# Solar-recharged autonomous underwater vehicle

## Who and why
- Our ocean research group needs a vehicle that surveys under water for weeks without a ship, and recharges itself from the sun while afloat.
- We build it for our own experiments, so we will open it, change instruments and repair it ourselves.

## What it must do
- Work down to 1000 m (101 bar) in sea water of 2 to 30 °C.
- Cover 20 km a day at 2 km/h on five hours of full sun, and keep that up for two days without sun.
- Carry 2 kg of instruments in a dry space, on a nominal 9.6 V.
- Fix its position and report by radio when afloat.
- Float with its power off. After a leak, a power failure or a computer crash at depth it must come up by itself. Nothing may fall off on deck.

## Handling and loads
- No more than 2.0 m long and 0.85 m wide, for the van and the laboratory door.
- Mass 90 kg.
- The ship's four-leg sling puts up to 450 N into each leg.
- Waves slap whatever moves outside: allow 7.5 N m about a hinge that controls depth, 5 N m about one that controls heading.

## Volume and cost
- Two vehicles a year.
- Aim: €40,000 each for parts and shop work.

## Who makes it
- A general prototype shop with machining, sheet work, plastics, 3D printing, welding and electronics assembly, and outside suppliers for casting, moulding, composites, heat treatment and plating. Our own lathe takes work up to 300 mm long.

**Design reasoning**

## A day's energy

At 2 km/h (0.556 m/s) the dynamic pressure is 158 Pa. A body with 0.1 m² of frontal area and a drag coefficient of 0.3 drags 4.7 N, or 2.6 W. With a quarter of the electrical power reaching the water that is about 10 W, so 20 km takes ten hours and 105 Wh.

Two 30 W panels give 3.5 A. Five hours make 17.5 Ah; at 80% charge efficiency and 9.6 V that is 134 Wh. The rest runs the electronics and steering. Two dark days need about 250 Wh.

## Where the panels go

The panels are 495 x 616 mm each, 0.61 m² together. A bare round hull 256 mm in diameter has only 0.51 m² of plan area even at the full 2.0 m, and it is curved. A raised panel frame would add drag on every dive. So a flat wing, 716 mm wide and 65 mm thick, lies on a torpedo hull and carries the panels flush. Its foam sits high and the cells sit low, which keeps the vehicle upright without a roll surface.

## Diving against 0.9 kg

The vehicle floats with 0.9 kg to spare, or 8.8 N. A vertical thruster would have to fight that all night. The wing's 0.8 m² does it at a lift coefficient of only 0.07, so one flap at the stern sets the pitch. A rudder behind the propeller steers, and two fixed aluminium fins steady the heading.

The price is a deck awash: ripples run over the panels and the position antenna's dome. The radio antenna stands 145 mm above the deck.

## Cells and their case

Nickel-cadmium cells accept weeks of unattended solar charging without cell balancing; a thermistor on each pack ends the charge. Lithium would save roughly 10 kg of cells, and foam with it. I took that mass for the simpler charging, but it breaks the 90 kg limit. Four packs of eight cells give 9.6 V and 384 Wh.

They lie in a dry case of 6061-T6, 240 mm outside. Over most of its length the wall is 12 mm, so the hoop stress at the bore is 2 x 10.1 x 120² / (120² - 108²) = 106 MPa, against a yield of about 275. Elastic buckling, taken over the whole 860 mm tube, comes at about 31 MPa. Titanium would be lighter, but the cost aim rules it out. One long tube would have to be turned outside, so three sections of 280 mm, which fit our lathe, join on two rings with double O-rings. The spigots of rings and closures are 8 mm thick and see 142 MPa; under the O-rings only 3.7 mm is left, which as a plain ring would see 288 MPa, over the yield. How far the thicker metal beside the grooves relieves it has still to be calculated. The closures' crowns are 24 mm thick; their peak of 190 MPa is an estimate to be proved in a pressure test.

## Skins without moulds

Glass-fibre laminate would make light skins, but two vehicles a year cannot pay for its moulds. The wing is routed from one ABS slab, with ribs and pockets for syntactic foam rated for 1000 m. Laser-cut ABS closes it below. The fairings, flap, rudder and propeller are sintered in PA12, with walls of mostly 3 mm where they are hollow. Outside the case and the drives, every space without foam floods and can vent, so no skin carries pressure.

## Motors in oil

A dry drive would put 10.1 MPa on its shaft seal and 790 N on the end of a 10 mm shaft. I fill the drives with oil instead. A spring-loaded rolling diaphragm keeps the oil 0.1 to 0.3 bar above the sea, which plain lip seals bear. Cooling by 28 K and full depth take about 18 cm³ from the 0.6 litre of oil; the compensator holds 35.

A bought frameless motor turns the propeller directly. Cruising needs about 5 W at the shaft, or 0.09 N m at 530 rpm; the motor is rated at 0.25 N m. Even at 0.5 N m and no loss, a 100 mm pitch gives 31 N of thrust, little for the 6900 ball bearing that takes it.

## Steering that gives way to a wave

At 45° and cruising speed the flap needs under 0.7 N m; the rudder, with a third of the area, needs less. Waves set the size. Each axis has a bought worm gear motor, which holds its angle without current, and a hardened gear pair of 39:18. A slap of 7.5 N m comes back as 3.5 N m at the gear motor, which is its rating.

A slip clutch on each output shaft lets go first. Disc springs press two oiled faces at a mean radius of 13.5 mm: 1320 N gives 3.6 N m for the rudder, 2020 N gives 5.5 N m for the flap. A third more friction makes that 4.8 and 7.3 N m, and 0.1 mm more in the spring stack 5.0 and 7.6 N m, which is no longer under the slaps. So both clutch washers must be made thinner, which eases the springs. Apart from clutch springs and washers the two actuators share their pieces, which saves set-ups.

Equal stainless levers of 20 mm and a bronze link pass the torque on one to one. At 45° a 7.5 N m slap pulls 530 N in the flap's link, or 26 MPa beside its eye. Pins in the wing's booms stop the flap at 47°. The rudder has no such stop, so a blow that slips its clutch ends on the stop inside the actuator, where 5 N m puts 435 N, or 22 MPa, on a 5 mm pin.

## Coming up after a fault

A 2.0 kg steel weight hangs in the nose on a permanent magnet, which a current pulse cancels. A plain electromagnet would draw current all day. Dropping the weight raises the spare buoyancy to 2.7 kg. A leak, the computer's order or 40 s without its heartbeat triggers it, and a reserve battery covers loss of the main supply. A pressure switch keeps the coil dead above 3 m, so no signal can drop the weight on deck.

A knock still could, since the magnet gives way at eight times the weight. So on deck and in the sling an 8 mm stainless pin reaches through the nose 12 mm into the weight, and a small magnet in its tip keeps it there. Left in at sea it would block the release, so it is also the main switch's only key: while it is in the nose, drives, computer and radio are off. At launch a hand moves it from the nose to the switch once the vehicle floats, and at recovery back again before the hoist. A trial of the drives on deck, or work on the computer through the service plug, needs the pin in the switch, so a block goes under the weight first. If the pin fell out of the switch at sea, drives, computer and radio would stop, so its hold there has to be tried in waves.

## Leads and hoses

Drives, panels and depth sensor connect at the rear closure; antennas, main switch, magnet and service plug at the front. The panels' leads lie in channels under them. Three hoses join the compensator to the drives. No cable crosses a moving joint. Zinc anodes protect the case and drives.

## Building and opening it

Foam goes into the wing first, then skin, flap and its drive. The cells, racks and boards form one chassis on the rear closure, and the tube slides over it. Two bands strap the case to its saddles, which are then bolted under the wing. The mid and fore fairings follow. The tail's plugs and oil coupling are mated in the open before it slides home; nose, fins and panels come last. For service the chassis comes out whole, and a pack is changed as a unit. The oil filler lies under the rear panel.

## Check against the brief

- **Depth, 1000 m:** to be tested; the tube has margin, but the closures rest on an estimate and the O-ring grooves must be shown not to yield, or the spigots made thicker. The steering motors' built-in drivers must first be tried in oil at 101 bar.
- **20 km a day, two days without sun:** to be tested; drag and washed panels decide it.
- **Weeks at sea, 2 to 30 °C:** not shown; anode life and the cells' capacity at 2 °C must be worked out, seals and fouling tried.
- **Payload, 2 kg at 9.6 V:** to be tested. It replaces eight trim weights of 0.262 kg, and the computer board has a socket for it; its mounting in the forward bay has still to be made for each instrument, and the balance checked.
- **Position and radio afloat:** to be tested, with the dome awash; if it loses its fix, it must go up on a mast.
- **Floats unpowered:** to be tested. The estimate leaves 0.9 kg in sea water, which is within the error of a sum of masses, so trimming must set it. One per cent less density takes all of it, so it must be retrimmed for each area. Fresh water needs all ten weights out, which leaves no room for the payload.
- **Comes up after a fault:** to be tested; 2.7 kg bears about 2.7 litres of leakage. Above 3 m only the 0.9 kg helps.
- **Nothing falls on deck:** to be tested. The pressure switch rules out a release by signal, and the magnet's 160 N is eight times the weight. The pin holds the weight if a harder knock frees it from the magnet, but such knocks have to be tried, on the pin and on the nose round it.
- **Size:** met, 1770 mm long and 729 mm over the fin screws, against 2.0 m and 0.85 m.
- **Mass, 90 kg:** missed, at 99.0 kg. The cells and the foam that floats them are the main reason. Lithium iron phosphate cells, three in series for 9.6 V, must take their place, roughly 10 kg lighter, and 16 litres of foam, each lifting 0.64 kg, must come out or the vehicle can't dive; that is 6 kg more and makes 83 kg. The cells need balancing and fire protection, and the vehicle a new trim and a check that it still stays upright with less foam above and less weight below.
- **Sling, 450 N a leg:** to be tested. The wing sees 3.3 MPa under each eye's washer. Four legs give 1.85 times the real weight. But two opposite legs can end up with all of it, 486 N each and more with water in the fairings, so eyes and wing must be proof-loaded for that.
- **Wave slap:** not yet met at the worst friction and spring stack; the clutches need their thinner washers, then a slip test.
- **Two a year:** not shown; no piece needs a mould, but the shop hours have to be added up.
- **€40,000:** not costed; parts and those hours must be priced before release. Mould-free skins, an aluminium case turned in-house and shared actuators serve it.

The model that follows still has the nickel-cadmium cells and the thicker clutch washers. I can't release it for building until they are changed and the O-ring grooves calculated, nor for hoisting until the eyes have borne their test load.

design.py (build123d, millimetres) builds the pieces and their assembly, and ends with product, the parts list, where each made piece names the folder of its shop programs. Its other words: bodies: what moves as one, the first standing still; joins: how the copies of a body hold; joints: a tree, each at 0 in the pose drawn; loops: pins that close a linkage; couples: gears, screws, belts and cables; cables: drawn only; order: each copy with the way it comes from, and how far; show: about six seconds of the product at work; yearly: how many are made in a year; spec: the ratings, loads, sizes and flows of such a product; drives: what moves each axis; tools: tool points with their payload; balances: it walks, flies, swims or balances. Part 1 of 5:

FILE: design.py
"""Solar-recharged underwater vehicle: a buoyant wing with two panels on a torpedo hull, with propeller, rudder and flap.
x runs aft from the nose, y to starboard, z up from the keel."""

import math
from bisect import bisect
from functools import cache
from itertools import accumulate

from build123d import *


# Axes
AXIS_Z = 128  # hull and pressure case
PROP_Z = 124
RUDDER_X, RUDDER_RANGE = 1573, 35
FLAP_X, FLAP_Z, FLAP_RANGE, FLAP_POSE = 1645, 291, 45, 15

BELLY, DECK = 260, 325
WING_FRONT, WING_FRONT_HALF = 473, 167
SHOULDER_X, SHOULDER_R, WING_HALF = 605, 40, 358
WING_BACK, BOOM_IN, NOTCH_R = 1616, 240, 8
BOOM_CURVE, BOOM_END, BOOM_TIP_Z, BOOM_TIP_R = 1670, 1770, 294, 15
EDGE_R, BELLY_R = 12, 3
SKIN_T, SKIN_PLAY, LEDGE = 3, 0.3, 5
WING_WALL, FRONT_WALL, BAY_R = 10, 28, 10
CORE_FLOOR, BAY_FLOOR, BOOM_FLOOR, DUCT_FLOOR = 319, 318, 313, 300  # the deck is thinnest where foam backs it
SPAR_Y, SPAR_W, RIB_W = 50, 20, 12
SPAR_IN, SPAR_OUT, BAY_OUT = SPAR_Y - SPAR_W / 2, SPAR_Y + SPAR_W / 2, WING_HALF - WING_WALL
NOSE_BAY_END, LONG_BAY = 639, 190.5
LONG_BAYS_X = [NOSE_BAY_END + RIB_W + k * (LONG_BAY + RIB_W) for k in (0, 1)]
MID_BAY = (1056, 1136, SPAR_OUT, BAY_OUT)  # x from, x to, y from, y to
REAR_BAY = (MID_BAY[1] + RIB_W, 1320, SPAR_OUT, BAY_OUT)
NOSE_CORNER, LONG_CORNER, REAR_CORNER = 21, 30, 54  # left solid round the eyes
STERN_BAY = (1359, 1606, SPAR_OUT, 145)
DRIVE_BAY = (1359, 1606, 165, 340)
DRIVE_CORE, DRIVE_CORE_T = (DRIVE_BAY[0], 1500, 262, DRIVE_BAY[3]), 54  # beside the flap drive, whose weight it bears
NECK_CORE, NECK_CORE_Z, NECK_CORE_T = (372, WING_FRONT, -103, 103), 264, 45  # on the wing's front face, under its vents
BOOM_BAY = (1580, 1670, 253, 340)
CROSS_DUCT, DRIVE_DUCT = (1325, 1354, -240, 240), (1325, 1380, 190, 240)  # wide enough to draw the flap drive's plug through
CABLE_BAY = (WING_FRONT + FRONT_WALL, 1604, -SPAR_IN, SPAR_IN)
CENTRE_CORE, CENTRE_CORE_T = (CABLE_BAY[0], 830, -SPAR_IN, SPAR_IN), 48  # the neck's air passes over it
SERVICE_WINDOW = (1180, 1356, -34, 34)  # through deck and skin: under the rear panel lie its plug, the rudder drive's bleed screw and the oil filler
PLUG_WINDOW = (836, 990, -34, 34)  # through the deck, for the front panel's plug
LINK_WINDOW = (1368, CABLE_BAY[1], -14, 29)  # in the skin, long enough for the tail to slide out of its lap
VENT_D, VENT_Z, FRONT_VENTS_Y, BACK_VENTS_Y = 7, 314, (-24, 0, 24), (-213, 0, 213)  # the air leaves each flooded bay at its roof
HATCH_FLOODS = [(1400, 256), (1480, 256)]  # under the flooded bays
HATCH_X, HATCH_Y = 1356, 149
HATCH_SCREWS = [(1380, 157), (1590, 157), (1380, 346), (1490, 346), (1655, 346)]
FLOOD_D, CORE_PLAY = 8, 0.3
CORE_T = CORE_FLOOR - BELLY - SKIN_T
BOLT_SEAT, SADDLES_X, TAIL_BOLTS_X, NECK_SCREW = 311.5, (645, 1000), (1150, 1370), (485, 145)

# Panels and deck fittings
PANEL_L, PANEL_W, PANEL_T, PANEL_GAP, PANELS_MID = 495, 616, 2, 2, 1096
PANELS_X = [PANELS_MID + s * (PANEL_L + PANEL_GAP) / 2 for s in (-1, 1)]
RECESS_Z, RECESS_R = DECK - 3, 5
PANEL_HOLES = [(x, y) for x in (-202.5, 202.5) for y in (-290, 290)]
PANEL_SCREWS = [(mid + x, y) for mid in PANELS_X for x, y in PANEL_HOLES]
SOLAR_CELL, SOLAR_CELLS, SOLAR_T = (116, 59), (4, 9), 0.5
RIM_SCREWS = [(PANELS_MID + x, s * y) for s in (1, -1) for x, y in ((-500.5, 300), (0, 312.5), (500.5, 300))]  # their washers reach over the panels' corners
BOX_Y, BOX_SIZE, BOX_GLAND_D, BOX_GLAND_L, BOX_KNOB_X, BOX_KNOB_D, BOX_KNOB_H = 283, (56, 22, 12), 8, 6, -16, 7, 5
LEAD_HOLES, LEAD_HOLE_D = [(PANELS_X[0], 322), (PANELS_X[1], -322)], 9
LEAD_WAY_W, LEAD_WAY_Z = 7, 309  # each panel's lead is laid from above in a channel that runs in from its hole
INLINE_X, INLINE_Y, INLINE_Z, INLINE_D, INLINE_BACK = (940, 1254), 28, 300, 15, 30  # there it meets its extension lead
EYES = [(x, s * 334) for x in (644, 1166) for s in (1, -1)]
EYE_SEAT_D, EYE_NUT_Z = 22, 276
COVER_SCREWS, COVER_R, COVER_BULGE = [(1626, 263), (1676, 263), (1653, 321)], 11, 85
COVER_HOLE, COVER_HOLE_D = (1650, 282), 36
FIN_T, FIN_FRONT, FIN_BACK, FIN_TIP_FRONT, FIN_LOW = 3.42, 1514, 1708, 1646, 73
FIN_SCREWS_X, FIN_SCREW_Z = (1534, 1620, 1706), 283

HULL_R, HULL_TOP, HULL_FULL, SHELL = 128, 285, 2.8, 3
NOSE_L, CAP_L, CAP_BORE_R, TAIL_X = 160, 135, 119, 1073
LAP, LAP_PLAY, LAP_SCREW_Z, SEAM = 20, 0.3, 222, 0.3
CAP_SCREW_X, CAP_SCREW_ANGLES = CAP_L - 9, (45, 135, 225, 315)
CAP_R = HULL_R * math.sqrt(1 - (1 - CAP_L / NOSE_L) ** 2)
# x, half width, lowest z, highest z, widest z, fullness above, fullness below
MID_ROW = (HULL_R, 0, HULL_TOP, AXIS_Z, HULL_FULL, 2)
FORE_ROWS = [(CAP_L, CAP_R, AXIS_Z - CAP_R, AXIS_Z + CAP_R, AXIS_Z, 2, 2), (NOSE_L + 5, HULL_R, 0, 256, AXIS_Z, 2, 2), (260, HULL_R, 0, 262, AXIS_Z, 2.05, 2),
             (350, HULL_R, 0, 275, AXIS_Z, 2.4, 2), (445, *MID_ROW), (WING_FRONT, *MID_ROW)]
TAIL_ROWS = [(TAIL_X, *MID_ROW), (1105, *MID_ROW), (1180, 121, 0, 285, 128, 3, 2), (1260, 104, 1, 285, 128, 3.3, 2.1), (1340, 81, 2, 285, 128, 3.7, 2.25),
             (1410, 56, 4, 285, 128, 4, 2.5), (1450, 37, 6, 285, 128, 4, 2.8), (1468, 23, 9, 285, 128, 4, 3), (1478, 7, 14, 285, 128, 4, 3)]
SKEG_ROWS = [(1370, 10, 8, 40, 22, 2, 2), (1420, 20, 2, 84, 24, 2, 2.2), (1468, 19, 1, 70, 20, 2, 2.3), (1492, 18, 1, 42, 17, 2.1, 2.3), (1525, 17, 1, 29, 14, 2.3, 2.3),
             (1575, 16, 1, 26, 13, 2.5, 2.3), (1606, 14, 1, 25, 13, 2.3, 2.2), (1620, 10, 4, 22, 13, 2.1, 2.1), (1627, 3, 10, 16, 13, 2, 2)]
ARM_ROWS = [(1400, 22, 196, 290, 252, 4, 2.5), (1455, 27, 178, 290, 252, 4, 2.5), (1485, 25, 210, 290, 252, 4, 3), (1520, 23, 222, 290, 252, 4, 4),
            (1585, 21, 223, 290, 252, 4, 4.5), (1606, 17, 223, 290, 252, 4, 4.5), (1616, 11, 225, 290, 252, 4, 4), (1620, 4, 229, 290, 252, 4, 3.5)]
# x, half width, underside, top, width and height of the top edge's rounding
NECK_ROWS = [(143, 7, 246, 259, 5, 7), (155, 23, 244, 270, 18, 16), (180, 42, 246, 283, 31, 23), (220, 65, 250, 296, 44, 28), (270, 90, 254, 307, 50, 29),
             (327, 116, 257, 316, 52, 26), (380, 137, 259, 321, 44, 20), (430, 155, 260, 324, 31, 15), (WING_FRONT, WING_FRONT_HALF, BELLY, DECK, 21, EDGE_R)]
# x, half width of the opening from hull to neck, whose edge is about 2 thick where their two skins run together
THROAT = [(179, 37), (190, 39), (265, 35), (300, 47), (340, 62), (400, 79), (430, 85), (WING_FRONT + LAP, 85)]
STERNPOST_X = 1456  # where the tail's hollow ends
SKEG_SEAT_Z, ARM_SEAT_Z, PIVOT_BOSS_D = 26.5, 221.3, 19
ARM_SEAM_X, ARM_SEAM_Z, ARM_SEAM_W = 1482, 248, 0.8
ANTENNA_X, ANTENNA_SEAT_Z, ANTENNA_TOP, ANTENNA_PAD_T = 203, 294, 470, 14
ANTENNA_FOOT_D, ANTENNA_TIP_D, ANTENNA_FLANGE_D, ANTENNA_FLANGE_T = 30, 15, 36, 5
ANTENNA_SPIGOT_D, ANTENNA_SPIGOT_L, ANTENNA_STUD_D, ANTENNA_STUD_L, COAX_HOLE = 18, 26, 25, 23, 5  # hole and nut of the M25 x 1.5 stud pass the plug
RADIATOR_D, RADIATOR_L, RADIATOR_GAP, FEED_D, FEED_L = 4, 138, 2, 1.5, 5  # its foot, where the lead's core is soldered in, stands above the deck
DOME_AT, DOME_TILT, DOME_D, DOME_RIM, DOME_H, DOME_SCREW_R, DOME_SCREWS = (327, 0, 317), 7, 82, 6, 22, 34.5, 6
PATCH_D, PATCH_SEAT_D, PATCH_T, PATCH_SEAT_T, PLUG_WAY_D = 36, 36.5, 10, 13, 24  # the rest of the seat is filled with epoxy
SWITCH_AT, SWITCH_PAD_D, SWITCH_PAD_T, SWITCH_L = (420, 130, 258), 30, 7, 17  # fitted from inside the neck, with its key below, where a hand reaches it afloat
WEIGHT_SIZE, WEIGHTS_AT, WEIGHT_PAD_Z = (30, 40, 20), [(x, y) for x in (157, 1160) for y in (-22, 22)], 18
HATCH_WEIGHTS = [(1420, 305), (1456, 305)]  # on the port hatch, they balance the flap drive

# Drop weight: 2 kg of steel, flush in the underside of the nose, on a permanent magnet that a current pulse cancels
DROP_X, DROP_TOP, DROP_D, DROP_L, DROP_MITRE, DROP_PLAY, WELL_ROOF = 73, 86, 75, 58, 29, 1.5, 5
MAGNET_D, MAGNET_H, MAGNET_THREAD_L, YOKE_HALF = 35, 29, 8, 23
ARMING_AT, ARMING_LUG_W, ARMING_LUG_T = (-8, -YOKE_HALF, 52), 30, 5  # a pressure switch on the yoke keeps the coil dead on deck and afloat
# The deck pin holds the weight on deck and in the sling. It is also the main switch's key, so the drives are off while it is in the nose; at sea it is in the switch.
DECK_PIN_D, DECK_PIN_L, DECK_PIN_IN, DECK_PIN_Z, DECK_PIN_HEAD, PIN_MAGNET = 8, 35, 12, -19, (16, 10), (5, 8)  # head and magnet: diameter, length

# Pressure case for 1000 m; the tube is three sections, for a lathe of 300 mm
CASE_D, CASE_X, SECTION_L, SECTIONS = 240, 215, 280, 3
CASE_BORE, BORED_L, RIB_RAMP = 210, 116, 8  # the tube's own bore stays as a rib in the middle
PRY_W, PRY_DEPTH, PRY_ANGLES = 16, 4, (0, 180)  # two notches at each joint, to lever it open
DOWEL_D, DOWEL_L, DOWEL_GRIP, DOWEL_PLAY, DOWEL_DEPTH = 8, 16, 0.06, 0.2, 4.5  # a pin in the front saddle locates the case lengthwise and in roll
SEAL_BORE, STEP_BORE, STEP_L, SPIGOT_L, SPIGOT_BORE, SPIGOT_PLAY = 216, 227, 18, 48, 200, 0.08  # 216 H8/f7
GROOVE_D, GROOVE_W, GROOVES_AT, CASE_RING, CASE_CORD = 207.4, 6.7, (26, 36.5), 206, 5.3  # ISO 3601 rings, stretched 0.7% and squeezed 19%
RING_FLANGE, CASE_SCREW_AT, CASE_SCREW_ANGLES, CASE_THREAD_L = 10, 9, range(30, 360, 60), 7.5
CROWN_Z, CROWN_T, CROWN_R, CLOSURE_RIM, CLOSURE_ARC, HOLLOW_R, HOLLOW_ARC = 60, 24, 58, 4, 100, 54, 52  # 190 MPa at most at 1000 m
PORT_R, PORT_ANGLES, POST_R, POST_ANGLES = 42, range(0, 360, 60), 47, (30, 150, 210, 330)  # ports M16 x 1.5
SECTIONS_X = [CASE_X + k * (SECTION_L + RING_FLANGE) for k in range(SECTIONS)]
CASE_END = SECTIONS_X[-1] + SECTION_L
LINER_T, LINER_SQUEEZE, BAND_T, BAND_W, BAND_BEND_R, BAND_FLAT, LUG_L, LUG_HOLE = 2, 0.4, 1.9, 30, 2, 3, 22, 10.5  # the liner is soft, 40 Shore A
BAND_R, BAND_END = CASE_D / 2 + LINER_T - LINER_SQUEEZE, 50  # the band ends so many degrees above the axis
LINER_R = (CASE_D - LINER_SQUEEZE) / 2
LUG_HOLE_D, LINER_GAP, SADDLE_HALF, LUG_BORE_L, SADDLE_THREAD_L = 7, 6, 72, 23, 24  # the gap in degrees
# The lugs seat on the saddle when the liner has its squeeze, and a block backs each up to its bend. Liner and hoist pull 2300 N, which is 4200 N in the screw,
# 90 MPa in the block and 15 MPa under the barrel nut.
LUG_BLOCK_W, LUG_BLOCK_T, LUG_BLOCK_R, BARREL_D, BARREL_DEPTH, BARREL_PLAY = 20, 8, 3, 12, 14, 0.2

# Chassis, cells and boards
CELL_D, CELL_L, CELL_LOW, TAB_T, TAB_W = 43, 91, -51, 0.3, 12
POCKET_PLAY, PAD_T, PAD_GAP = 0.3, 4, 2.75  # each pack is bonded into a block, and clamped between two pads that are squeezed 31%
CELL_PITCH, CELL_ROW = CELL_D, CELL_D * math.sin(math.radians(60))
CELLS = [(column * CELL_PITCH, CELL_LOW + row * CELL_ROW) for column, row in [(-1.5, 1), (-1, 0), (0, 0), (-0.5, 1), (0, 2), (0.5, 1), (1, 0), (1.5, 1)]]  # in series
DISC_D, DISC_TOP, RACK_T, RACK_WEB, RACK_HOLE_D, LEAD_SLOT, END_DISC_T = 194, 52, 25, 3, 26, 8, 7.94
RODS, ROD_X, ROD_L, ROD_NUT_H = [(y, z) for y in (-74, 74) for z in (-44, 44)], 238, 820, 5.2
POST_D, POST_WALL, POST_L, END_WINDOW = 10, 1.5, 63.5, (56, 76)
PACKS, FRONT_SPACER_L, REAR_SPACER_L = 4, 330, 25  # tubes on the rods space the racks, and set the packs where the vehicle floats level
RACK_SPACER_L = CELL_L + 2 * PAD_GAP + RACK_WEB - RACK_T
REAR_DISC_X = CASE_END + CROWN_Z - CROWN_T - POST_L - END_DISC_T / 2
RACKS_X = [REAR_DISC_X - END_DISC_T / 2 - ROD_NUT_H - REAR_SPACER_L - RACK_T / 2 - k * (RACK_SPACER_L + RACK_T) for k in range(PACKS, -1, -1)]
END_DISCS_X = [RACKS_X[0] - RACK_T / 2 - FRONT_SPACER_L - END_DISC_T / 2, REAR_DISC_X]
RUNNER_W, RUNNER_R, RUNNER_ANGLES, RUNNER_PLAY, NOTCH_RELIEF = 12, 99.5, (15, 165, 250, 290), 0.2, 5  # the chassis slides on four runners in the rings' bores
RUNNER_NOSE, RUNNER_HEEL, RAMP_ANGLE, RAMP_H = 32, 12, 20, 9
BAY_WEIGHTS = [(y, z) for y in (-51, 51) for z in (-21, 21)]  # on the front end disc
TRAY_T, TRAY_HALF, TRAY_SCREW_Y, TRAY_SLOT, STANDOFF_H, BOARD_T = 1.9, 60, 52, 2, 8, 1.6
TRAY_Z = AXIS_Z + DISC_TOP
BOARD_Z = TRAY_Z + STANDOFF_H
BOARD_W, BOARD_INSET, BOARD_HOLE, PACK_BOARD_L, COMPUTER_L, DRIVE_BOARD_L = 80, 4, 3.2, 72, 110, 90
PACK_BOARDS_X = [632 + 92 * k for k in range(PACKS)]
COMPUTER_X, DRIVE_BOARD_X = 532, 994
COMPASS, RECEIVER, MODEM, RESERVE = (290, 36, 50, 14), (340, 46, 64, 14), (405, 56, 70, 20), (455, 36, 70, 20)  # x, length, width, height
CATALYST_X, CATALYST_SIZE, PROBE_SIZE, PROBE_SCREW = 440, (40, 56, 24), (28, 8, 4), (-9, -91.5)
TOP_CELL, THERMISTOR_W, THERMISTOR_H = 4, 8, 2.5
# where each board has its keyed sockets
PACK_SOCKETS = {"pack": (0, 0), "ahead": (-28, 0), "astern": (28, 0), "heat": (-24, 26)}
COMPUTER_SOCKETS = {"astern": (46, 0), "compass": (-47, 18), "receiver": (-47, 0), "modem": (-47, -18), "release": (-26, -33), "service": (-8, -33), "payload": (10, -33),
                    "reserve": (-39, 33), "front probe": (-26, 33), "switch": (-8, 33), "rear probe": (10, 33)}
DRIVE_SOCKETS = {"ahead": (-36, 0), "thruster": (22, 0), "depth": (37, 7), "front panel": (37, 22), "rear panel": (37, -22), "flap": (16, 33), "rudder": (16, -33)}

# Thruster, z along its shaft from the housing's mouth
THRUSTER_X, CAN_D, CAN_L, NOSE_D, HOUSING_L, COLLAR_D = 1373, 62, 59, 32, 107, 37
STATOR_D, STATOR_SEAT, STATOR_RIM, ROTOR_BORE = 50, 50, 1.5, 26
SHAFT_D, BEARING_D, BEARING_W, BEARINGS_AT, SEAL_DEPTH = 10, 22, 6, (3, 81), 7.3  # 6900 bearings, lip seal 10 x 22 x 7
SHOULDER_D, PROP_BORE, CHROME = 12.5, 8, 0.02  # the seals run on ground tracks with so much hard chrome; the cross holes lie in seats 2 thinner, clear of the lips
WAVE_D, WAVE_BORE, WAVE_T, WAVE_H = 21.6, 17.8, 0.3, 1.2  # wave washer for a 22 mm bearing, 2.06 high when free
LID_T, LID_SPIGOT, LID_GROOVE, LID_SCREW_R, LID_PORT_R, LID_THREAD_L = 12, 9, (47, 3, 2.7), 28, 17.5, 9  # groove: diameter, start, width
LID_SCREW_ANGLES, LID_PORTS = (45, 135, 225, 315), [(8, 180), (5, 300), (5, 60)]  # thread and angle of cable, oil and bleed port
CRADLE_X, CRADLE_W, CLAMP_D, CLAMP_SCREW_Y, CLAMP_HALF, CLAMP_EAR = 1392, 16, 74, 45, 51, 10
CLAMP_SLIT, PINCH_HALF, PINCH_AT, CLAMP_FILLET = 5, 12, 41, 2.5
PIN_D = 3
ANODE_D, ANODE_H, ANODE_STUD_L, ANODE_THREAD_L = 16, 12, 5, 6.5  # a zinc anode on each drive and on the compensator

# Propeller, rudder and flap
HUB_AT, HUB_L, HUB_D, DRIVE_SLOT, PROP_PITCH, BLADES, BLADE_EDGE = 112, 24, 26, 3.5, 100, 3, 0.6
BLADE_ROWS = [(9, 22, 7.4), (16, 30, 6.8), (25, 54, 5.2), (35, 74, 4), (45, 80, 3.2), (56, 68, 2.7), (65, 44, 2.2), (70, 14, 1.8)]  # radius, chord, thickness
RUDDER_LOW, RUDDER_HIGH, RUDDER_NOSE, RUDDER_TAIL, RUDDER_T, RUDDER_PIN_Z = 27.9, 220.3, 28, 94, 20, 118
STOCK_D, STOCK_PLAY, STOCK_LOW, RUDDER_BUSH_L = 10, 0.1, 16, 10  # it runs in two bushes, whose seats are reamed in line
FLAP_HALF, FLAP_NOSE_R, FLAP_TAIL, FLAP_END, FLAP_PIN_IN = 238.2, 21, BOOM_END - FLAP_X, 46, 20
FLAP_FLOODS = [(31, 12), (31, -12), (58, 0)]  # the air leaves by the upper one, the water by the lower
STUB_D, STUB_IN, RUN_PLAY = 12, 199, 0.04
STUB_PLAY = 0.15  # the flap's bushes lie in the sea, where they swell, and cold and depth close their seats
# A pin in each boom runs in a groove in the flap's end. When a wave has slipped the clutch, these take the blow, 3 degrees before the actuator's own stop.
FLAP_STOP, FLAP_STOP_R, FLAP_STOP_L, FLAP_STOP_OUT, FLAP_STOP_PLAY = 47, 18, 20, 7, 0.4

# Steering actuator, z along its output shaft from the lid's underside
MODULE, PINION_TEETH, WHEEL_TEETH, BACKLASH = 1, 18, 39, 0.06  # both hardened: a slap of 7.5 N m is 940 MPa on the flanks and 3.5 N m at the gear motor
MOTOR_X, GEAR_RATIO = -MODULE * (PINION_TEETH + WHEEL_TEETH) / 2, WHEEL_TEETH / PINION_TEETH
TUB, TUB_ROOM, TUB_ROOM_R, TUB_H, TUB_FLOOR, GASKET_T, GASKET_GAP = (-142, 39, -27, 27), (-130, 29, -20.6, 20.6), 8.5, 71.5, 2.5, 1, 0.8
WHEEL_ROOM_D, PILLAR_ROOM = 43, 2.4  # the room widens round the wheel and the forward pillars
TUB_SCREWS = [(x, y) for x in (-135, -88, -27, 33) for y in (-23.8, 23.8)]
TUB_HANGERS, TUB_PORTS, TUB_ANODE_Z = [(x, z) for x in (-136, 34) for z in (-22, -60)], [(8, -12), (5, -30)], -47  # ports: thread, z
TUB_R, TUB_THREAD_L, HANGER_THREAD_L, PILLAR_THREAD_L = 4, 7, 10, 8
TUB_LID, TUB_LID_T, SEAL_BOSS_D, SEAL_BOSS_Z, BLEED_AT = (-154, 51, -27, 27), 6, 30, 14, (-115, -18)  # the bleed port is at the top both upright and on its side
EARS = [(x, y) for x in (-148, 45) for y in (-18, 18)]
PIER_X, PIER_HALF, PILLAR_X, PILLAR_Y, PILLAR_D, PILLAR_L = 25, 10, -73, 19, 6.5, 28
PILLARS = [(x, s * y) for x, y in ((PIER_X, PIER_HALF), (PILLAR_X, PILLAR_Y)) for s in (1, -1)]
PLATE_DOWELS, PLATE_DOWEL_D, PLATE_DOWEL_L, PLATE_DOWEL_IN = [(PIER_X, 0), (-55, 0)], 3, 10, 6  # they line the plate's two seats up with the lid's
PLATE_DOWEL_FIT, PLATE_DOWEL_SLOT = PLATE_DOWEL_D + 0.02, 1  # the plate slips over them: a hole for the first, and for the second a slot that points at it
OUTPUT_D, TAIL_JOURNAL_D = 12, 8  # the flap's link, 18 beyond the bush, puts 70 MPa into the shaft at 7.5 N m
PLATE, PLATE_T, PLATE_EAR_D, POT_SCREW_Y = (-82, 28.5, -20, 20), 6.35, 7, 13
STOP_D, STOP_GRIP, STOP_R, STOP_ANGLE = 5, 0.02, 11.5, 50  # the hardened pin in the shaft's flange keeps the linkage off its dead centre
PLATE_Z = -PILLAR_L - PLATE_T
# Slip clutch: nested disc springs squeeze the wheel between the shaft's flange and a keyed washer, and the nut goes home on a shoulder. Two oiled faces, 0.1 x 13.5 each,
# slip at 3.6 N m under the rudder's two springs (1320 N) and at 5.5 N m under the flap's three (2020 N); 0.1 more or less in the stack changes that by 5%.
CLUTCH_D, CLUTCH_HUB_D, CLUTCH_THREAD, CLUTCH_FLAT, CLUTCH_GRIP, FLANGE_T, WHEEL_W, SHAFT_PLAY = 35, 16, 14, 14.2, 13, 5.8, 8, 0.1
CLUTCH_SPRINGS, CLUTCH_WASHERS_T, RELIEF_D, RELIEF_W = (2, 3), (3.04, 2.28), 12.4, 2  # rudder, flap
DISC_SPRING_D, DISC_SPRING_BORE, DISC_SPRING_T = 31.5, 16.3, 0.8  # 1.85 high when free
FLANGE_Z, HUB_TOP = 1 + SHAFT_PLAY - PILLAR_L, -1 - SHAFT_PLAY  # between the flanges of the two bushes
WHEEL_Z = FLANGE_Z + FLANGE_T
CLUTCH_WASHER_Z = WHEEL_Z + WHEEL_W
CLUTCH_NUT_Z = WHEEL_Z + CLUTCH_GRIP
# The pinion runs in two bushes of its own, so the gear motor's shaft carries torque only. The lower bush and the gear motor's boss share one reamed seat.
PINION_W, PINION_HUB_D, PINION_HUB_L, PINION_COLLAR, PINION_BORE, PINION_FLAT, PINION_PILOT = 9, 14.5, 5.7, 0.4, 8.04, 3.02, 6
JOURNAL_D, JOURNAL_L, THIN_WALL, PINION_PLAY, PINION_BOSS_D, PINION_SEAT_L = 12, 5, 0.5, 0.2, 19, 6
PINION_Z, PINION_L, PINION_SEAT_D = THIN_WALL + PINION_PLAY - PILLAR_L, PINION_HUB_L + PINION_W + PINION_COLLAR, JOURNAL_D + 2 * THIN_WALL
PINION_BOSS_Z = PINION_Z + PINION_L + PINION_PLAY + THIN_WALL
SET_SCREW_L, PINION_MOUTH_D, PINION_MOUTH_L = 4, 8.5, 1.5  # the mouth leads the shaft in, and clears the end of its flat
POT_SHAFT_D, POT_FLAT, POT_TOP, POT_T = 4, 3.5, PLATE_Z - 2, 6
LEVER_Z, LEVER_T, LEVER_L, LEVER_HUB_D, LEVER_END_D, LEVER_BORE = 15, 8, 20, 18, 10, 10
LINK_T, LINK_W, LINK_PIN_D, LINK_LIFT, RUDDER_LINK_L, FLAP_LINK_L = 3.42, 11, 5, 0.1, 178, 120
ACTUATOR_Z = BELLY - SEAL_BOSS_Z

# Oil compensator, z up from the shelf in the tail
COMPENSATOR_AT, COMPENSATOR_D, COMPENSATOR_SCREW_R, COMPENSATOR_ANGLES = (1228, 0, 48), 80, 34.5, (0, 90, 180, 270)
CUP_D, CUP_BORE, CUP_DEPTH, CUP_FLANGE, CUP_FLOOR = 56, 51, 30, 5, 3
HEAD_Z, HEAD_H, HEAD_ROOM, HEAD_PORT_R = CUP_FLANGE + GASKET_GAP, 30, 23, 18
PISTON_D, PISTON_BORE, PISTON_H, PISTON_TOP, PISTON_CROWN, ROLL_Z = 44, 25, 25, 8, 3, -7  # it holds 35 cm3 for the 14 that cold and depth take, and has room for 18 more in the sun
SPRING_D, SPRING_WIRE, SPRING_COILS, SPRING_FREE = 24, 1.8, 7, 68  # 18 to 54 N on 18 cm2 hold the oil 0.1 to 0.3 bar above the sea
SPRING_L = PISTON_TOP - PISTON_CROWN + CUP_DEPTH - CUP_FLOOR

# Thruster motor, as sold
FRAMELESS_MOTOR_OD = 50  # stator's outer diameter
FRAMELESS_MOTOR_STACK = 8  # length of the lamination stack
FRAMELESS_MOTOR_LEN = 16  # stator's length over both end windings
FRAMELESS_MOTOR_GAP_D = 35  # stator's inner diameter
FRAMELESS_MOTOR_GAP = 0.6  # air gap between rotor and stator
FRAMELESS_MOTOR_BORE = 26  # rotor's bore
FRAMELESS_MOTOR_RIM = 1.6  # bare rim on the stack's end faces, outside the windings
FRAMELESS_MOTOR_SLOTS = 18  # stator slots
FRAMELESS_MOTOR_POLES = 20  # rotor poles
FRAMELESS_MOTOR_HALL = 3  # Hall sensors, hung from a board over the upper windings down to the rotor's magnets; 0 if none
FRAMELESS_MOTOR_BOARD = 2.5  # height that the sensor board adds at +z
FRAMELESS_MOTOR_WIRE = 1.4  # phase lead's outer diameter

# Steering motors, as sold
WORM_GEAR_MOTOR_BOX_L = 58  # gearbox length
WORM_GEAR_MOTOR_BOX_W = 40  # gearbox width
WORM_GEAR_MOTOR_BOX_H = 33  # gearbox height
WORM_GEAR_MOTOR_END = 18  # from the shaft to the gearbox's far end
WORM_GEAR_MOTOR_MOTOR = 31.5  # motor diameter
WORM_GEAR_MOTOR_MOTOR_L = 52  # motor length
WORM_GEAR_MOTOR_SHAFT = 8  # output shaft's diameter
WORM_GEAR_MOTOR_OUT = 15  # shaft beyond the mounting face
WORM_GEAR_MOTOR_FLAT = 7  # shaft across its flat
WORM_GEAR_MOTOR_FLAT_L = 12  # length of the flat
WORM_GEAR_MOTOR_BACK = 0  # shaft beyond the other side (0 = one shaft end)
WORM_GEAR_MOTOR_BOSS = 13  # diameter of the bush round the shaft
WORM_GEAR_MOTOR_BOSS_H = 1  # height of that bush
WORM_GEAR_MOTOR_HX = 48  # fixing holes, along the gearbox
WORM_GEAR_MOTOR_HY = 30  # fixing holes, across
WORM_GEAR_MOTOR_SCREW = 4  # fixing thread, metric coarse
WORM_GEAR_MOTOR_DEEP = 6  # depth of the thread
MOTOR_SOCKET, MOTOR_SOCKET_Z = (5, 10, 5), -4.5  # on the motor's end, open toward the lid

# Metric threads and standard parts
PITCH = {3: 0.5, 4: 0.7, 5: 0.8, 6: 1, 8: 1.25, 14: 1, 16: 1.5, 25: 1.5}
CLEAR = {3: 3.4, 4: 4.5, 5: 5.5, 6: 6.6, 8: 9, 16: 16.5, 25: 25.5}
KEY = {3: 2.5, 4: 3, 5: 4, 6: 5, 8: 6}
CAP_HEAD = {3: 5.5, 4: 7, 5: 8.5, 6: 10, 8: 13}
BUTTON_HEAD = {3: (5.7, 1.65, 2), 4: (7.6, 2.2, 2.5), 5: (9.5, 2.75, 3), 6: (10.5, 3.3, 4)}
NUT = {5: (8, 4.7), 6: (10, 5.2), 8: (13, 6.8), 14: (21, 7), 16: (24, 8), 25: (32, 6)}
WASHER = {4: (4.3, 12, 1), 5: (5.3, 10, 1), 6: (6.4, 12, 1.6), 8: (8.4, 16, 1.6)}
INSERT_L, INSERT_ROOM = {4: 8, 5: 10, 6: 12}, 2
SUNK = 0.2  # countersunk heads lie so far under the face
UP, DOWN = (Align.CENTER, Align.CENTER, Align.MIN), (Align.CENTER, Align.CENTER, Align.MAX)


# ---------------------------------------------------------------- features

def polar(r, angle):
    return (r * math.cos(math.radians(angle)), r * math.sin(math.radians(angle)))


def facing(point, way):
    """A place whose z points that way."""
    return Location(Plane(point, z_dir=way))


def aft(x, z=AXIS_Z):
    """A place on the centre line: z aft, x to starboard, y up."""
    return Location(Plane((x, 0, z), x_dir=(0, 1, 0), z_dir=(1, 0, 0)))


def forward(x):
    """A place on the hull's axis: z forward, y up."""
    return Location(Plane((x, 0, AXIS_Z), x_dir=(0, -1, 0), z_dir=(-1, 0, 0)))


def radial(r, z, angles):
    """Places round the z axis, facing outward."""
    return [facing((*polar(r, a), z), (*polar(1, a), 0)) for a in angles]


def both(points):
    """Points to starboard, and their mirror images to port."""
    return [(x, s * y) for s in (1, -1) for x, y in points]


def level(points, z, way=1):
    """Places at one height, facing up or down."""
    return [facing((x, y, z), (0, 0, way)) for x, y in points]


def hole(d, depth):
    Cylinder(d / 2, depth, align=DOWN, mode=Mode.SUBTRACT)


def tapped_hole(d, depth):
    """Blind, drilled two pitches deeper than its thread."""
    hole(d, depth)
    hole(d - PITCH[d], depth + 2 * PITCH[d])


def insert_hole(d):
    hole(d + 1, INSERT_L[d] + 3)


def drilled_hole(d, depth):
    """Blind, ending in the drill's point."""
    hole(d, depth)
    with Locations((0, 0, -depth)):
        Cone(0, d / 2, 0.3 * d, align=DOWN, mode=Mode.SUBTRACT)


def reamed_hole(d, depth):
    """Blind, drilled a little deeper than it is reamed."""
    hole(d, depth)
    drilled_hole(round(d - 0.2, 1), depth + 1)


def sink_d(d):
    return 2.24 * d + 2 * SUNK


def sunk_hole(d, depth, above=0):
    """For an ISO 10642 screw; on a curved face the cone runs on above the seat."""
    cone = (sink_d(d) - CLEAR[d]) / 2
    hole(CLEAR[d], depth)
    with Locations((0, 0, -cone)):
        Cone(CLEAR[d] / 2, sink_d(d) / 2 + above, cone + above, align=UP, mode=Mode.SUBTRACT)


def panel(span, r=0):
    """A rectangle (x from, x to, y from, y to) with round corners."""
    x0, x1, y0, y1 = span
    with BuildSketch() as outline:
        with Locations(((x0 + x1) / 2, (y0 + y1) / 2)):
            RectangleRounded(x1 - x0, y1 - y0, r) if r else Rectangle(x1 - x0, y1 - y0)
    return outline.sketch


def block(span, z0, z1, r=0, mode=Mode.ADD):
    return extrude(Pos(0, 0, z0) * panel(span, r), amount=z1 - z0, mode=mode)


def with_port_side(sketch):
    with BuildSketch() as pair:
        add(sketch)
        mirror(about=Plane.XZ)
    return pair.sketch


def contour(points):
    """A closed outline; a third number is the radius of the arc that leads to that point."""
    with BuildSketch() as outline:
        with BuildLine():
            for a, b in zip(points, [*points[1:], points[0]]):
                RadiusArc(a[:2], b[:2], b[2]) if len(b) > 2 else Line(a[:2], b[:2])
        make_face()
    return outline.sketch


def half_section(points):
    """The section (r, z) of a turned piece."""
    return Plane.XZ * contour(points)


def flipped(points, z=0):
    """The same profile at the other end of a piece."""
    return [(r, z - h) for r, h in reversed(points)]


def eased(rows, count):
    """Rows at even steps, on curves that pass through the given ones and never overshoot them."""
    steps = [math.hypot(b[0] - a[0], max(abs(v - u) for u, v in zip(a[1:4], b[1:4]))) for a, b in zip(rows, rows[1:])]
    rates = [[(v - u) / h for u, v in zip(a, b)] for a, b, h in zip(rows, rows[1:], steps)]
    slopes = [rates[0], *([2 * p * q / (p + q) if p * q > 0 else 0 for p, q in zip(a, b)] for a, b in zip(rates, rates[1:])), rates[-1]]
    out = []
    for i in range(count):
        s, k = i * sum(steps) / (count - 1), 0
        while k < len(steps) - 1 and s > steps[k]:
            s, k = s - steps[k], k + 1
        t, h = s / steps[k], steps[k]
        out.append([(1 + 2 * t) * (1 - t) ** 2 * a + t * (1 - t) ** 2 * h * p + t * t * (3 - 2 * t) * b + t * t * (t - 1) * h * q
                    for a, b, p, q in zip(rows[k], rows[k + 1], slopes[k], slopes[k + 1])])
    return out


def hull_section(x, half, low, high, mid, above, below, wall=0):
    """A section across the hull: fullness 2 is an ellipse, 4 nearly square."""
    edges = []
    for rise, power in ((high - wall - mid, above), (low + wall - mid, below)):
        turns = [k * math.pi / 400 for k in range(401)]
        fine = [Vector(x, (half - wall) * math.copysign(abs(math.cos(t)) ** (2 / power), math.cos(t)), mid + rise * round(math.sin(t), 9) ** (2 / power)) for t in turns]
        run = [0, *accumulate((b - a).length for a, b in zip(fine, fine[1:]))]
        spots = [(bisect(run, s := run[-1] * k / 16) - 1, s) for k in range(1, 16)]
        points = [fine[0], *(fine[i] + (fine[i + 1] - fine[i]) * ((s - run[i]) / (run[i + 1] - run[i])) for i, s in spots), fine[-1]]
        ways = [Vector(0, 0, math.copysign(run[-1] / 16, way * rise)) for way in (1, -1)]
        edges.append(Edge.make_spline(points, ways, parameters=list(range(17)), scale=False))
    return Face(Wire(edges))


def neck_section(x, half, low, high, wide, tall, wall=0):
    """A section across the neck: flat below, with rounded shoulders."""
    half, low, high, foot = half - 1.3 * wall, low + wall, high - wall, BELLY_R
    wide, tall = min(wide - wall, half - 1), min(tall - wall, high - low - foot - 1)
    corners = [[(half - foot, low), (half, low), (half, low + foot)], [(half, high - tall), (half, high), (half - wide, high)]]
    corners += [[(-y, z) for y, z in reversed(c)] for c in reversed(corners)]
    arcs = [Edge.make_bezier(*[(x, y, z) for y, z in c], weights=[1, math.sqrt(0.5), 1]) for c in corners]
    return Face(Wire([e for a, b in zip(arcs, [*arcs[1:], arcs[0]]) for e in (a, Edge.make_line(a @ 1, b @ 0))]))


def faired(rows, section=hull_section, wall=0, count=18):
    """A smooth solid through the rows; with a wall, the room inside it, which runs 1 past both ends."""
    rows = eased(rows, count)
    if wall:
        rows[0][0] -= 1
        rows[-1][0] += 1
    return Solid.make_loft([section(*row, wall).outer_wire() for row in rows])


def gear_outline(teeth):
    """Involute teeth, 20 degrees, the first on +x."""
    pitch_r, pressure = MODULE * teeth / 2, math.radians(20)
    base, tip, root = pitch_r * math.cos(pressure), pitch_r + MODULE, pitch_r - 1.25 * MODULE
    involute = lambda a: math.tan(a) - a
    half = lambda r: math.degrees((math.pi * MODULE / 2 - BACKLASH) / (2 * pitch_r) + involute(pressure) - involute(math.acos(min(base / r, 1))))
    radii = (root, (root + tip) / 2, tip)
    with BuildSketch() as outline:
        with BuildLine():
            for k in range(teeth):
                mid, following = 360 * k / teeth, 360 * (k + 1) / teeth
                ThreePointArc(*[polar(r, mid - half(r)) for r in radii])
                RadiusArc(polar(tip, mid - half(tip)), polar(tip, mid + half(tip)), -tip)
                ThreePointArc(*[polar(r, mid + half(r)) for r in reversed(radii)])
                RadiusArc(polar(root, mid + half(root)), polar(root, following - half(root)), -root)
        make_face()
    return outline.sketch


# ---------------------------------------------------------------- wing

SWEEP = (WING_HALF - WING_FRONT_HALF) / (SHOULDER_X - WING_FRONT)


def swept_y(x, inset=0):
    return WING_FRONT_HALF + (x - WING_FRONT) * SWEEP - inset * math.hypot(1, SWEEP)


def wing_plan(front, back, inset=0):
    """The swept outline from front to back, without the notch for the flap."""
    half = WING_HALF - inset
    shoulder = front + (half - swept_y(front, inset)) / SWEEP
    side = [(front, swept_y(front, inset)), (shoulder, half), (back, half)]
    with BuildSketch() as plan:
        Polygon(*[(x, -y) for x, y in side], *reversed(side), align=None)
        fillet(plan.vertices().group_by(Axis.X)[1], SHOULDER_R - inset)
    return plan.sketch


def flap_notch():
    return panel((WING_BACK, BOOM_END + 50, -BOOM_IN, BOOM_IN), NOTCH_R)


def boom_arc(z):
    """The arc from deck or belly to the boom's round tip: its radius, and where it meets the tip."""
    run, rise = BOOM_END - BOOM_TIP_R - BOOM_CURVE, abs(z - BOOM_TIP_Z)
    r = (run**2 + rise**2 - BOOM_TIP_R**2) / (2 * (rise - BOOM_TIP_R))
    side, reach = math.copysign(1, z - BOOM_TIP_Z), r / (r - BOOM_TIP_R)
    return r, (BOOM_CURVE + run * reach, z - side * (r - (r - rise) * reach))


def wing_side(front):
    (top_r, top_end), (low_r, low_end) = boom_arc(DECK), boom_arc(BELLY)
    return contour([(front, BELLY), (BOOM_CURVE, BELLY), (*low_end, -low_r), (*top_end, -BOOM_TIP_R), (BOOM_CURVE, DECK, -top_r), (front, DECK)])


def eye_bay(corners, end, cut):
    """A bay for foam, with the outer corner at one end cut off."""
    with BuildSketch() as bay:
        Polygon(*corners, align=None)
        chamfer(bay.vertices().group_by(Axis.Y)[-1].sort_by(Axis.X)[end], cut)
        fillet(bay.vertices(), BAY_R)
    return bay.sketch


def nose_bay():
    x0, x1, y0, y1 = WING_FRONT + FRONT_WALL, NOSE_BAY_END, SPAR_OUT, BAY_OUT - WING_WALL
    front_y = swept_y(x0, WING_WALL)
    return eye_bay([(x0, y0), (x1, y0), (x1, y1), (x0 + (y1 - front_y) / SWEEP, y1), (x0, front_y)], -1, NOSE_CORNER)


def long_bay(x):
    return eye_bay([(x, SPAR_OUT), (x + LONG_BAY, SPAR_OUT), (x + LONG_BAY, BAY_OUT), (x, BAY_OUT)], 0, LONG_CORNER)


def rear_bay():
    x0, x1, y0, y1 = REAR_BAY
    return eye_bay([(x0, y0), (x1, y0), (x1, y1), (x0, y1)], 0, REAR_CORNER)


def core_bays():
    """The deep pockets between spars and ribs."""
    with BuildSketch() as bays:
        add([nose_bay(), *map(long_bay, LONG_BAYS_X), panel(MID_BAY, BAY_R), rear_bay(), panel(STERN_BAY, BAY_R)])
        mirror(about=Plane.XZ)
    return bays.sketch


def open_bays():
    """The flooded pockets for the flap drive and the cables."""
    with BuildSketch() as bays:
        add(panel(DRIVE_BAY, BAY_R))
        add(panel((PANEL_SCREWS[-1][0] - 12, PANEL_SCREWS[-1][0] + 12, PANEL_SCREWS[-1][1] - 12, WING_HALF), BAY_R), mode=Mode.SUBTRACT)  # boss for a panel screw
        fillet([v for v in bays.vertices().group_by(Axis.Y)[-1] if abs(v.X - PANEL_SCREWS[-1][0]) < 13], BAY_R)
        mirror(about=Plane.XZ)
        add(panel(CABLE_BAY, BAY_R))
    return bays.sketch


def wing_ducts():
    """The way from the flap drive to the centre."""
    with BuildSketch() as ducts:
        add([panel(CROSS_DUCT, BAY_R), panel(DRIVE_DUCT, BAY_R)])
    return ducts.sketch


def lead_ways():
    with BuildSketch() as ways:
        for x, y in LEAD_HOLES:
            with Locations((x, y)):
                Circle(LEAD_HOLE_D / 2)
            with Locations((x, y / 2)):
                SlotCenterToCenter(abs(y), LEAD_WAY_W, rotation=90)
    return ways.sketch


def belly_outline(play=0):
    """The rebate that skin and hatches lie in."""
    inset = WING_WALL - LEDGE + play
    with BuildSketch() as rebate:
        add(wing_plan(WING_FRONT + FRONT_WALL - LEDGE + play, BOOM_BAY[1] + LEDGE - play, inset))
        add(panel((WING_BACK - inset, BOOM_END, -BOOM_IN - 8 - play, BOOM_IN + 8 + play), BAY_R + play), mode=Mode.SUBTRACT)
        columns = rebate.vertices().group_by(Axis.X)
        fillet(columns[0] + columns[-1], BAY_R - play)
    return rebate.sketch


def panel_recess():
    return panel((PANELS_MID - PANEL_L - PANEL_GAP, PANELS_MID + PANEL_L + PANEL_GAP, -PANEL_W / 2 - 1, PANEL_W / 2 + 1), RECESS_R)


def cover_outline(play=0):
    with BuildSketch() as outline:
        add(contour([(x, y, -COVER_BULGE) for x, y in COVER_SCREWS]))
        offset(amount=COVER_R - play)
    return outline.sketch


SADDLE_BOLTS, TAIL_BOLTS = both([(x, SPAR_Y) for x in SADDLES_X]), both([(x, SPAR_Y) for x in TAIL_BOLTS_X])
FLAP_ACTUATOR = Location(Plane((FLAP_X - FLAP_LINK_L, BOOM_IN, FLAP_Z), x_dir=(1, 0, 0), z_dir=(0, 1, 0)))
RUDDER_ACTUATOR = Pos(RUDDER_X - RUDDER_LINK_L, 0, ACTUATOR_Z)
HANGER_SCREWS = [(FLAP_X - FLAP_LINK_L + x, BOOM_IN + z) for x, z in TUB_HANGERS]
FIN_SEATS = [facing((x, s * WING_HALF, FIN_SCREW_Z), (0, s, 0)) for s in (1, -1) for x in FIN_SCREWS_X]
WING_INSERTS = {4: level(COVER_SCREWS, RECESS_Z) + level(both(HATCH_SCREWS), BELLY + SKIN_T, -1), 5: level(PANEL_SCREWS, RECESS_Z) + level(both([NECK_SCREW]), BELLY, -1), 6: FIN_SEATS}
FLAP_BUSH_SEATS = [facing((FLAP_X, s * BOOM_IN, FLAP_Z), (0, -s, 0)) for s in (1, -1)]
FLAP_STOP_SEATS = [Pos(FLAP_STOP_R, 0, 0) * seat for seat in FLAP_BUSH_SEATS]
FRONT_VENTS = [facing((WING_FRONT, y, VENT_Z), (-1, 0, 0)) for y in FRONT_VENTS_Y]
BACK_VENTS = [facing((WING_BACK, y, VENT_Z), (1, 0, 0)) for y in BACK_VENTS_Y]


def make_wing():
    with BuildPart() as wing:
        extrude(Pos(0, 0, BELLY) * wing_plan(WING_FRONT - 30, BOOM_END + 30), amount=DECK - BELLY)
        for end, radius in ((-1, EDGE_R), (0, BELLY_R)):
            fillet([e for e in wing.edges().group_by(Axis.Z)[end] if abs(e.center().Y) > 1], radius)
        extrude(Plane.XZ * wing_side(WING_FRONT), amount=WING_HALF + 1, both=True, mode=Mode.INTERSECT)
        for outline, top in ((flap_notch(), DECK), (belly_outline(), BELLY + SKIN_T), (core_bays(), CORE_FLOOR), (open_bays(), BAY_FLOOR), (wing_ducts(), DUCT_FLOOR),
                             (with_port_side(panel(BOOM_BAY, BAY_R)), BOOM_FLOOR), (panel(SERVICE_WINDOW, BAY_R), DECK), (panel(PLUG_WINDOW, BAY_R), DECK)):
            extrude(Pos(0, 0, BELLY) * outline, amount=top - BELLY, dir=(0, 0, 1), mode=Mode.SUBTRACT)
        for outline, floor in ((panel_recess(), RECESS_Z), (cover_outline(), RECESS_Z), (lead_ways(), LEAD_WAY_Z)):
            extrude(Pos(0, 0, floor) * outline, amount=DECK - floor, dir=(0, 0, 1), mode=Mode.SUBTRACT)
        for d, seats in WING_INSERTS.items():
            with Locations(seats):
                drilled_hole(d + 1, INSERT_L[d] + INSERT_ROOM)
        with Locations(level([COVER_HOLE], RECESS_Z)):
            hole(COVER_HOLE_D, RECESS_Z - BOOM_FLOOR)
        with Locations(level(RIM_SCREWS, DECK)):
            hole(4, DECK - BAY_FLOOR)
        with Locations(level(HANGER_SCREWS, RECESS_Z)):
            sunk_hole(4, RECESS_Z - BAY_FLOOR)
        for bolts, d in ((SADDLE_BOLTS, 8), (TAIL_BOLTS, 6)):
            with Locations(level(bolts, RECESS_Z)):
                hole(CLEAR[d], RECESS_Z - BELLY)
                hole(WASHER[d][1] + 1, RECESS_Z - BOLT_SEAT)
        with Locations(level(EYES, DECK)):
            hole(CLEAR[8], DECK - BELLY)
            hole(EYE_SEAT_D, DECK - RECESS_Z)
        with Locations(level(EYES, BELLY, -1)):
            hole(EYE_SEAT_D, EYE_NUT_Z - BELLY)
        with Locations(FLAP_BUSH_SEATS):
            hole(STUB_D + 2, BOOM_BAY[2] - BOOM_IN)
        with Locations(FLAP_STOP_SEATS):
            hole(DOWEL_D - DOWEL_GRIP, FLAP_STOP_L)
        for vents, wall in ((FRONT_VENTS, FRONT_WALL), (BACK_VENTS, WING_BACK - CABLE_BAY[1])):
            with Locations(vents):
                hole(VENT_D, wall + 1)
    return wing.part

def make_wing_skin():
    with BuildPart() as skin:
        with BuildSketch():
            add(belly_outline(SKIN_PLAY))
            add(with_port_side(panel((HATCH_X - SKIN_PLAY, BOOM_END, HATCH_Y - SKIN_PLAY, WING_HALF + 20), BAY_R)), mode=Mode.SUBTRACT)
            add([panel(SERVICE_WINDOW, BAY_R), panel(LINK_WINDOW, BAY_R)], mode=Mode.SUBTRACT)
            for points, d in ((SADDLE_BOLTS, 10), (TAIL_BOLTS, 8), (EYES, EYE_SEAT_D)):
                with Locations(points):
                    Circle(d / 2, mode=Mode.SUBTRACT)
        extrude(amount=SKIN_T, dir=(0, 0, 1))
    return skin.part


def make_hatch():
    with BuildPart() as hatch:
        with BuildSketch():
            add(belly_outline(SKIN_PLAY))
            add(panel((HATCH_X, BOOM_END, HATCH_Y, WING_HALF + 20), BAY_R), mode=Mode.INTERSECT)
            with Locations(HATCH_SCREWS):
                Circle(CLEAR[4] / 2, mode=Mode.SUBTRACT)
            for points, d in ((HATCH_FLOODS, FLOOD_D), (HATCH_WEIGHTS, CLEAR[5])):
                with Locations(points):
                    Circle(d / 2, mode=Mode.SUBTRACT)
        extrude(amount=SKIN_T, dir=(0, 0, 1))
    return hatch.part


def foam_core(bay, thickness=CORE_T):
    with BuildPart() as core:
        with BuildSketch():
            add(bay)
            offset(amount=-CORE_PLAY)
        extrude(amount=thickness, dir=(0, 0, 1))
    return core.part


def make_nose_core():
    return foam_core(nose_bay())


def make_long_core():
    return foam_core(long_bay(0))


def make_mid_core():
    return foam_core(panel(MID_BAY, BAY_R))


def make_rear_core():
    return foam_core(rear_bay())


def make_stern_core():
    return foam_core(panel(STERN_BAY, BAY_R))


def make_centre_core():
    return foam_core(panel(CENTRE_CORE, BAY_R), CENTRE_CORE_T)


def make_drive_core():
    return foam_core(panel(DRIVE_CORE, BAY_R), DRIVE_CORE_T)


def make_neck_core():
    return foam_core(panel(NECK_CORE, BAY_R), NECK_CORE_T)


def make_lever_cover():
    with BuildPart() as cover:
        extrude(cover_outline(SKIN_PLAY), amount=SKIN_T, dir=(0, 0, 1))
        with Locations(level(COVER_SCREWS, SKIN_T)):
            sunk_hole(4, SKIN_T)
    return cover.part


def make_fin():
    with BuildPart() as fin:
        with BuildSketch() as outline:
            add(wing_side(FIN_FRONT))
            add(panel((FIN_FRONT, BOOM_END, DECK - EDGE_R, DECK + 1)), mode=Mode.SUBTRACT)
            Polygon((FIN_FRONT, BELLY), (FIN_TIP_FRONT, FIN_LOW), (FIN_BACK, FIN_LOW), (FIN_BACK, FIN_SCREW_Z), align=None)
            fillet(outline.vertices().group_by(Axis.Y)[0], 4)
            with Locations([(x, FIN_SCREW_Z) for x in FIN_SCREWS_X]):
                Circle(CLEAR[6] / 2, mode=Mode.SUBTRACT)
        extrude(amount=FIN_T, dir=(0, 0, 1))
    return fin.part


# ---------------------------------------------------------------- fairings and antennas

def lap_seats(x):
    """Where the screws of a lap joint sit on the hull's flanks."""
    a, b = HULL_R, HULL_TOP - AXIS_Z
    v = (LAP_SCREW_Z - AXIS_Z) / b
    u = (1 - v**HULL_FULL) ** (1 / HULL_FULL)
    return [facing((x, s * a * u, LAP_SCREW_Z), (0, s * u ** (HULL_FULL - 1) / a, v ** (HULL_FULL - 1) / b)) for s in (1, -1)]


FORE_LAP, TAIL_LAP = lap_seats(WING_FRONT + LAP / 2), lap_seats(TAIL_X - LAP / 2)
LAP_INSERT = Pos(0, 0, -SHELL - LAP_PLAY - 0.4)
CAP_SEAT_R = HULL_R * math.sqrt(1 - (1 - CAP_SCREW_X / NOSE_L) ** 2)
CAP_SEATS = [aft(0) * seat for seat in radial(CAP_SEAT_R, CAP_SCREW_X, CAP_SCREW_ANGLES)]
CAP_INSERT = Pos(0, 0, CAP_BORE_R - LAP_PLAY - 0.2 - CAP_SEAT_R)
DOME_SEAT = Pos(DOME_AT) * Rot(0, -DOME_TILT, 0)
SWITCH_SEAT = facing(SWITCH_AT, (0, 0, -1))
DROP = Pos(DROP_X, 0, DROP_TOP)
DROP_SEAT = aft(0).inverse() * DROP  # in the nose cap
ARMING_SEAT = facing(ARMING_AT, (0, -1, 0))
DECK_PIN_SEAT = facing((DECK_PIN_IN - DROP_D / 2, 0, DECK_PIN_Z), (-1, 0, 0))  # at the pin's tip, z toward its head
DOME_HOLES = [polar(DOME_SCREW_R, 360 * k / DOME_SCREWS) for k in range(DOME_SCREWS)]


def lap_spigot(x, way, seats):
    """The lip that the mid fairing slides over, with bosses for its screws."""
    with BuildPart() as spigot:
        extrude(hull_section(x, *MID_ROW, SHELL / 2), amount=10, dir=(-way, 0, 0))
        extrude(hull_section(x, *MID_ROW, SHELL + LAP_PLAY), amount=LAP, dir=(way, 0, 0))
        extrude(hull_section(x, *MID_ROW, 2 * SHELL + LAP_PLAY), amount=LAP + 1, both=True, mode=Mode.SUBTRACT)
        block((x - 2 * LAP, x + 2 * LAP, -HULL_R, HULL_R), BELLY - 1, DECK, mode=Mode.SUBTRACT)
        with Locations([seat * LAP_INSERT for seat in seats]):
            with Locations((0, 0, -1)):
                Cylinder(7, 11, align=DOWN)
            insert_hole(4)
            Cylinder(4, 2, align=UP, mode=Mode.SUBTRACT)
    return spigot.part


def weight_pad(points):
    """A flat on the keel for two trim weights."""
    x = points[0][0]
    with BuildPart() as pad:
        block((x - 14, x + 14, -42, 42), 0, WEIGHT_PAD_Z)
        with Locations(aft(x)):
            Cylinder(AXIS_Z - 2, 30, mode=Mode.INTERSECT)
        with Locations(level(points, WEIGHT_PAD_Z)):
            hole(6, INSERT_L[5] + 1)
    return pad.part


def drop_well():
    """The shaft of the drop weight in the nose cap, with a yoke over it for the magnet and a lug for the arming switch."""
    with BuildPart() as well:
        with Locations(DROP_SEAT * Pos(0, 0, WELL_ROOF)):
            Cylinder(DROP_D / 2 + DROP_PLAY + SHELL, DROP_TOP, align=DOWN)
            Box(2 * YOKE_HALF, 2 * YOKE_HALF, MAGNET_H, align=UP)
        with Locations(DROP_SEAT * Pos(ARMING_AT) * Pos(0, ARMING_LUG_T / 2, ARMING_LUG_W / 2)):
            Box(ARMING_LUG_W, ARMING_LUG_T, ARMING_LUG_W + WELL_ROOF, align=DOWN)
        with Locations(DROP_SEAT * ARMING_SEAT):
            hole(CLEAR[16], ARMING_LUG_T)
        with Locations(DROP_SEAT * DECK_PIN_SEAT * Pos(0, 0, DECK_PIN_IN)):
            Cylinder(DECK_PIN_D / 2 + 4, DECK_PIN_L, align=UP)  # boss for the deck pin, from the well to the skin
        with BuildPart(mode=Mode.INTERSECT):
            with BuildSketch(Plane.XZ):
                with Locations((0, NOSE_L)):
                    Ellipse(HULL_R - SHELL / 2, NOSE_L - SHELL / 2)
                add(panel((0, HULL_R, 0, CAP_L)), mode=Mode.INTERSECT)
            revolve(axis=Axis.Z)
    return well.part


def make_nose_cap():
    with BuildPart() as cap:
        with BuildSketch(Plane.XZ):
            with Locations((0, NOSE_L)):
                Ellipse(HULL_R, NOSE_L)
            with BuildSketch(mode=Mode.SUBTRACT):
                with Locations((0, NOSE_L)):
                    Ellipse(HULL_R - SHELL, NOSE_L - SHELL)
                add(panel((-CAP_BORE_R, CAP_BORE_R, 0, NOSE_L)), mode=Mode.INTERSECT)
            add(panel((0, HULL_R, -1, CAP_L - SEAM)), mode=Mode.INTERSECT)
        revolve(axis=Axis.Z)
        add(drop_well())
        with Locations(DROP_SEAT):
            with Locations((0, 0, 1)):
                hole(DROP_D + 2 * DROP_PLAY, DROP_TOP + 1)
            Box(DROP_D - 8, MAGNET_D + 2, MAGNET_H, align=UP, mode=Mode.SUBTRACT)  # open fore and aft, for the magnet's lead and plug
            with Locations((0, 0, MAGNET_H + WELL_ROOF)):
                hole(CLEAR[5], WELL_ROOF)
        with Locations(DROP_SEAT * DECK_PIN_SEAT * Pos(0, 0, DECK_PIN_L)):
            hole(DECK_PIN_D + 0.4, DECK_PIN_L)
        with Locations(radial(CAP_SEAT_R, CAP_SCREW_X, CAP_SCREW_ANGLES)):
            sunk_hole(4, 10, 2)
    return cap.part


def make_drop_weight():
    """Round bar, mitred below to follow the nose."""
    with BuildPart() as weight:
        Cylinder(DROP_D / 2, 2 * DROP_L, align=DOWN)
        split(bisect_by=Plane((0, 0, -DROP_L), z_dir=(math.tan(math.radians(DROP_MITRE)), 0, 1)))
        with Locations(DECK_PIN_SEAT * Pos(0, 0, DECK_PIN_IN)):
            hole(DECK_PIN_D + 2, DECK_PIN_IN)
    return weight.part
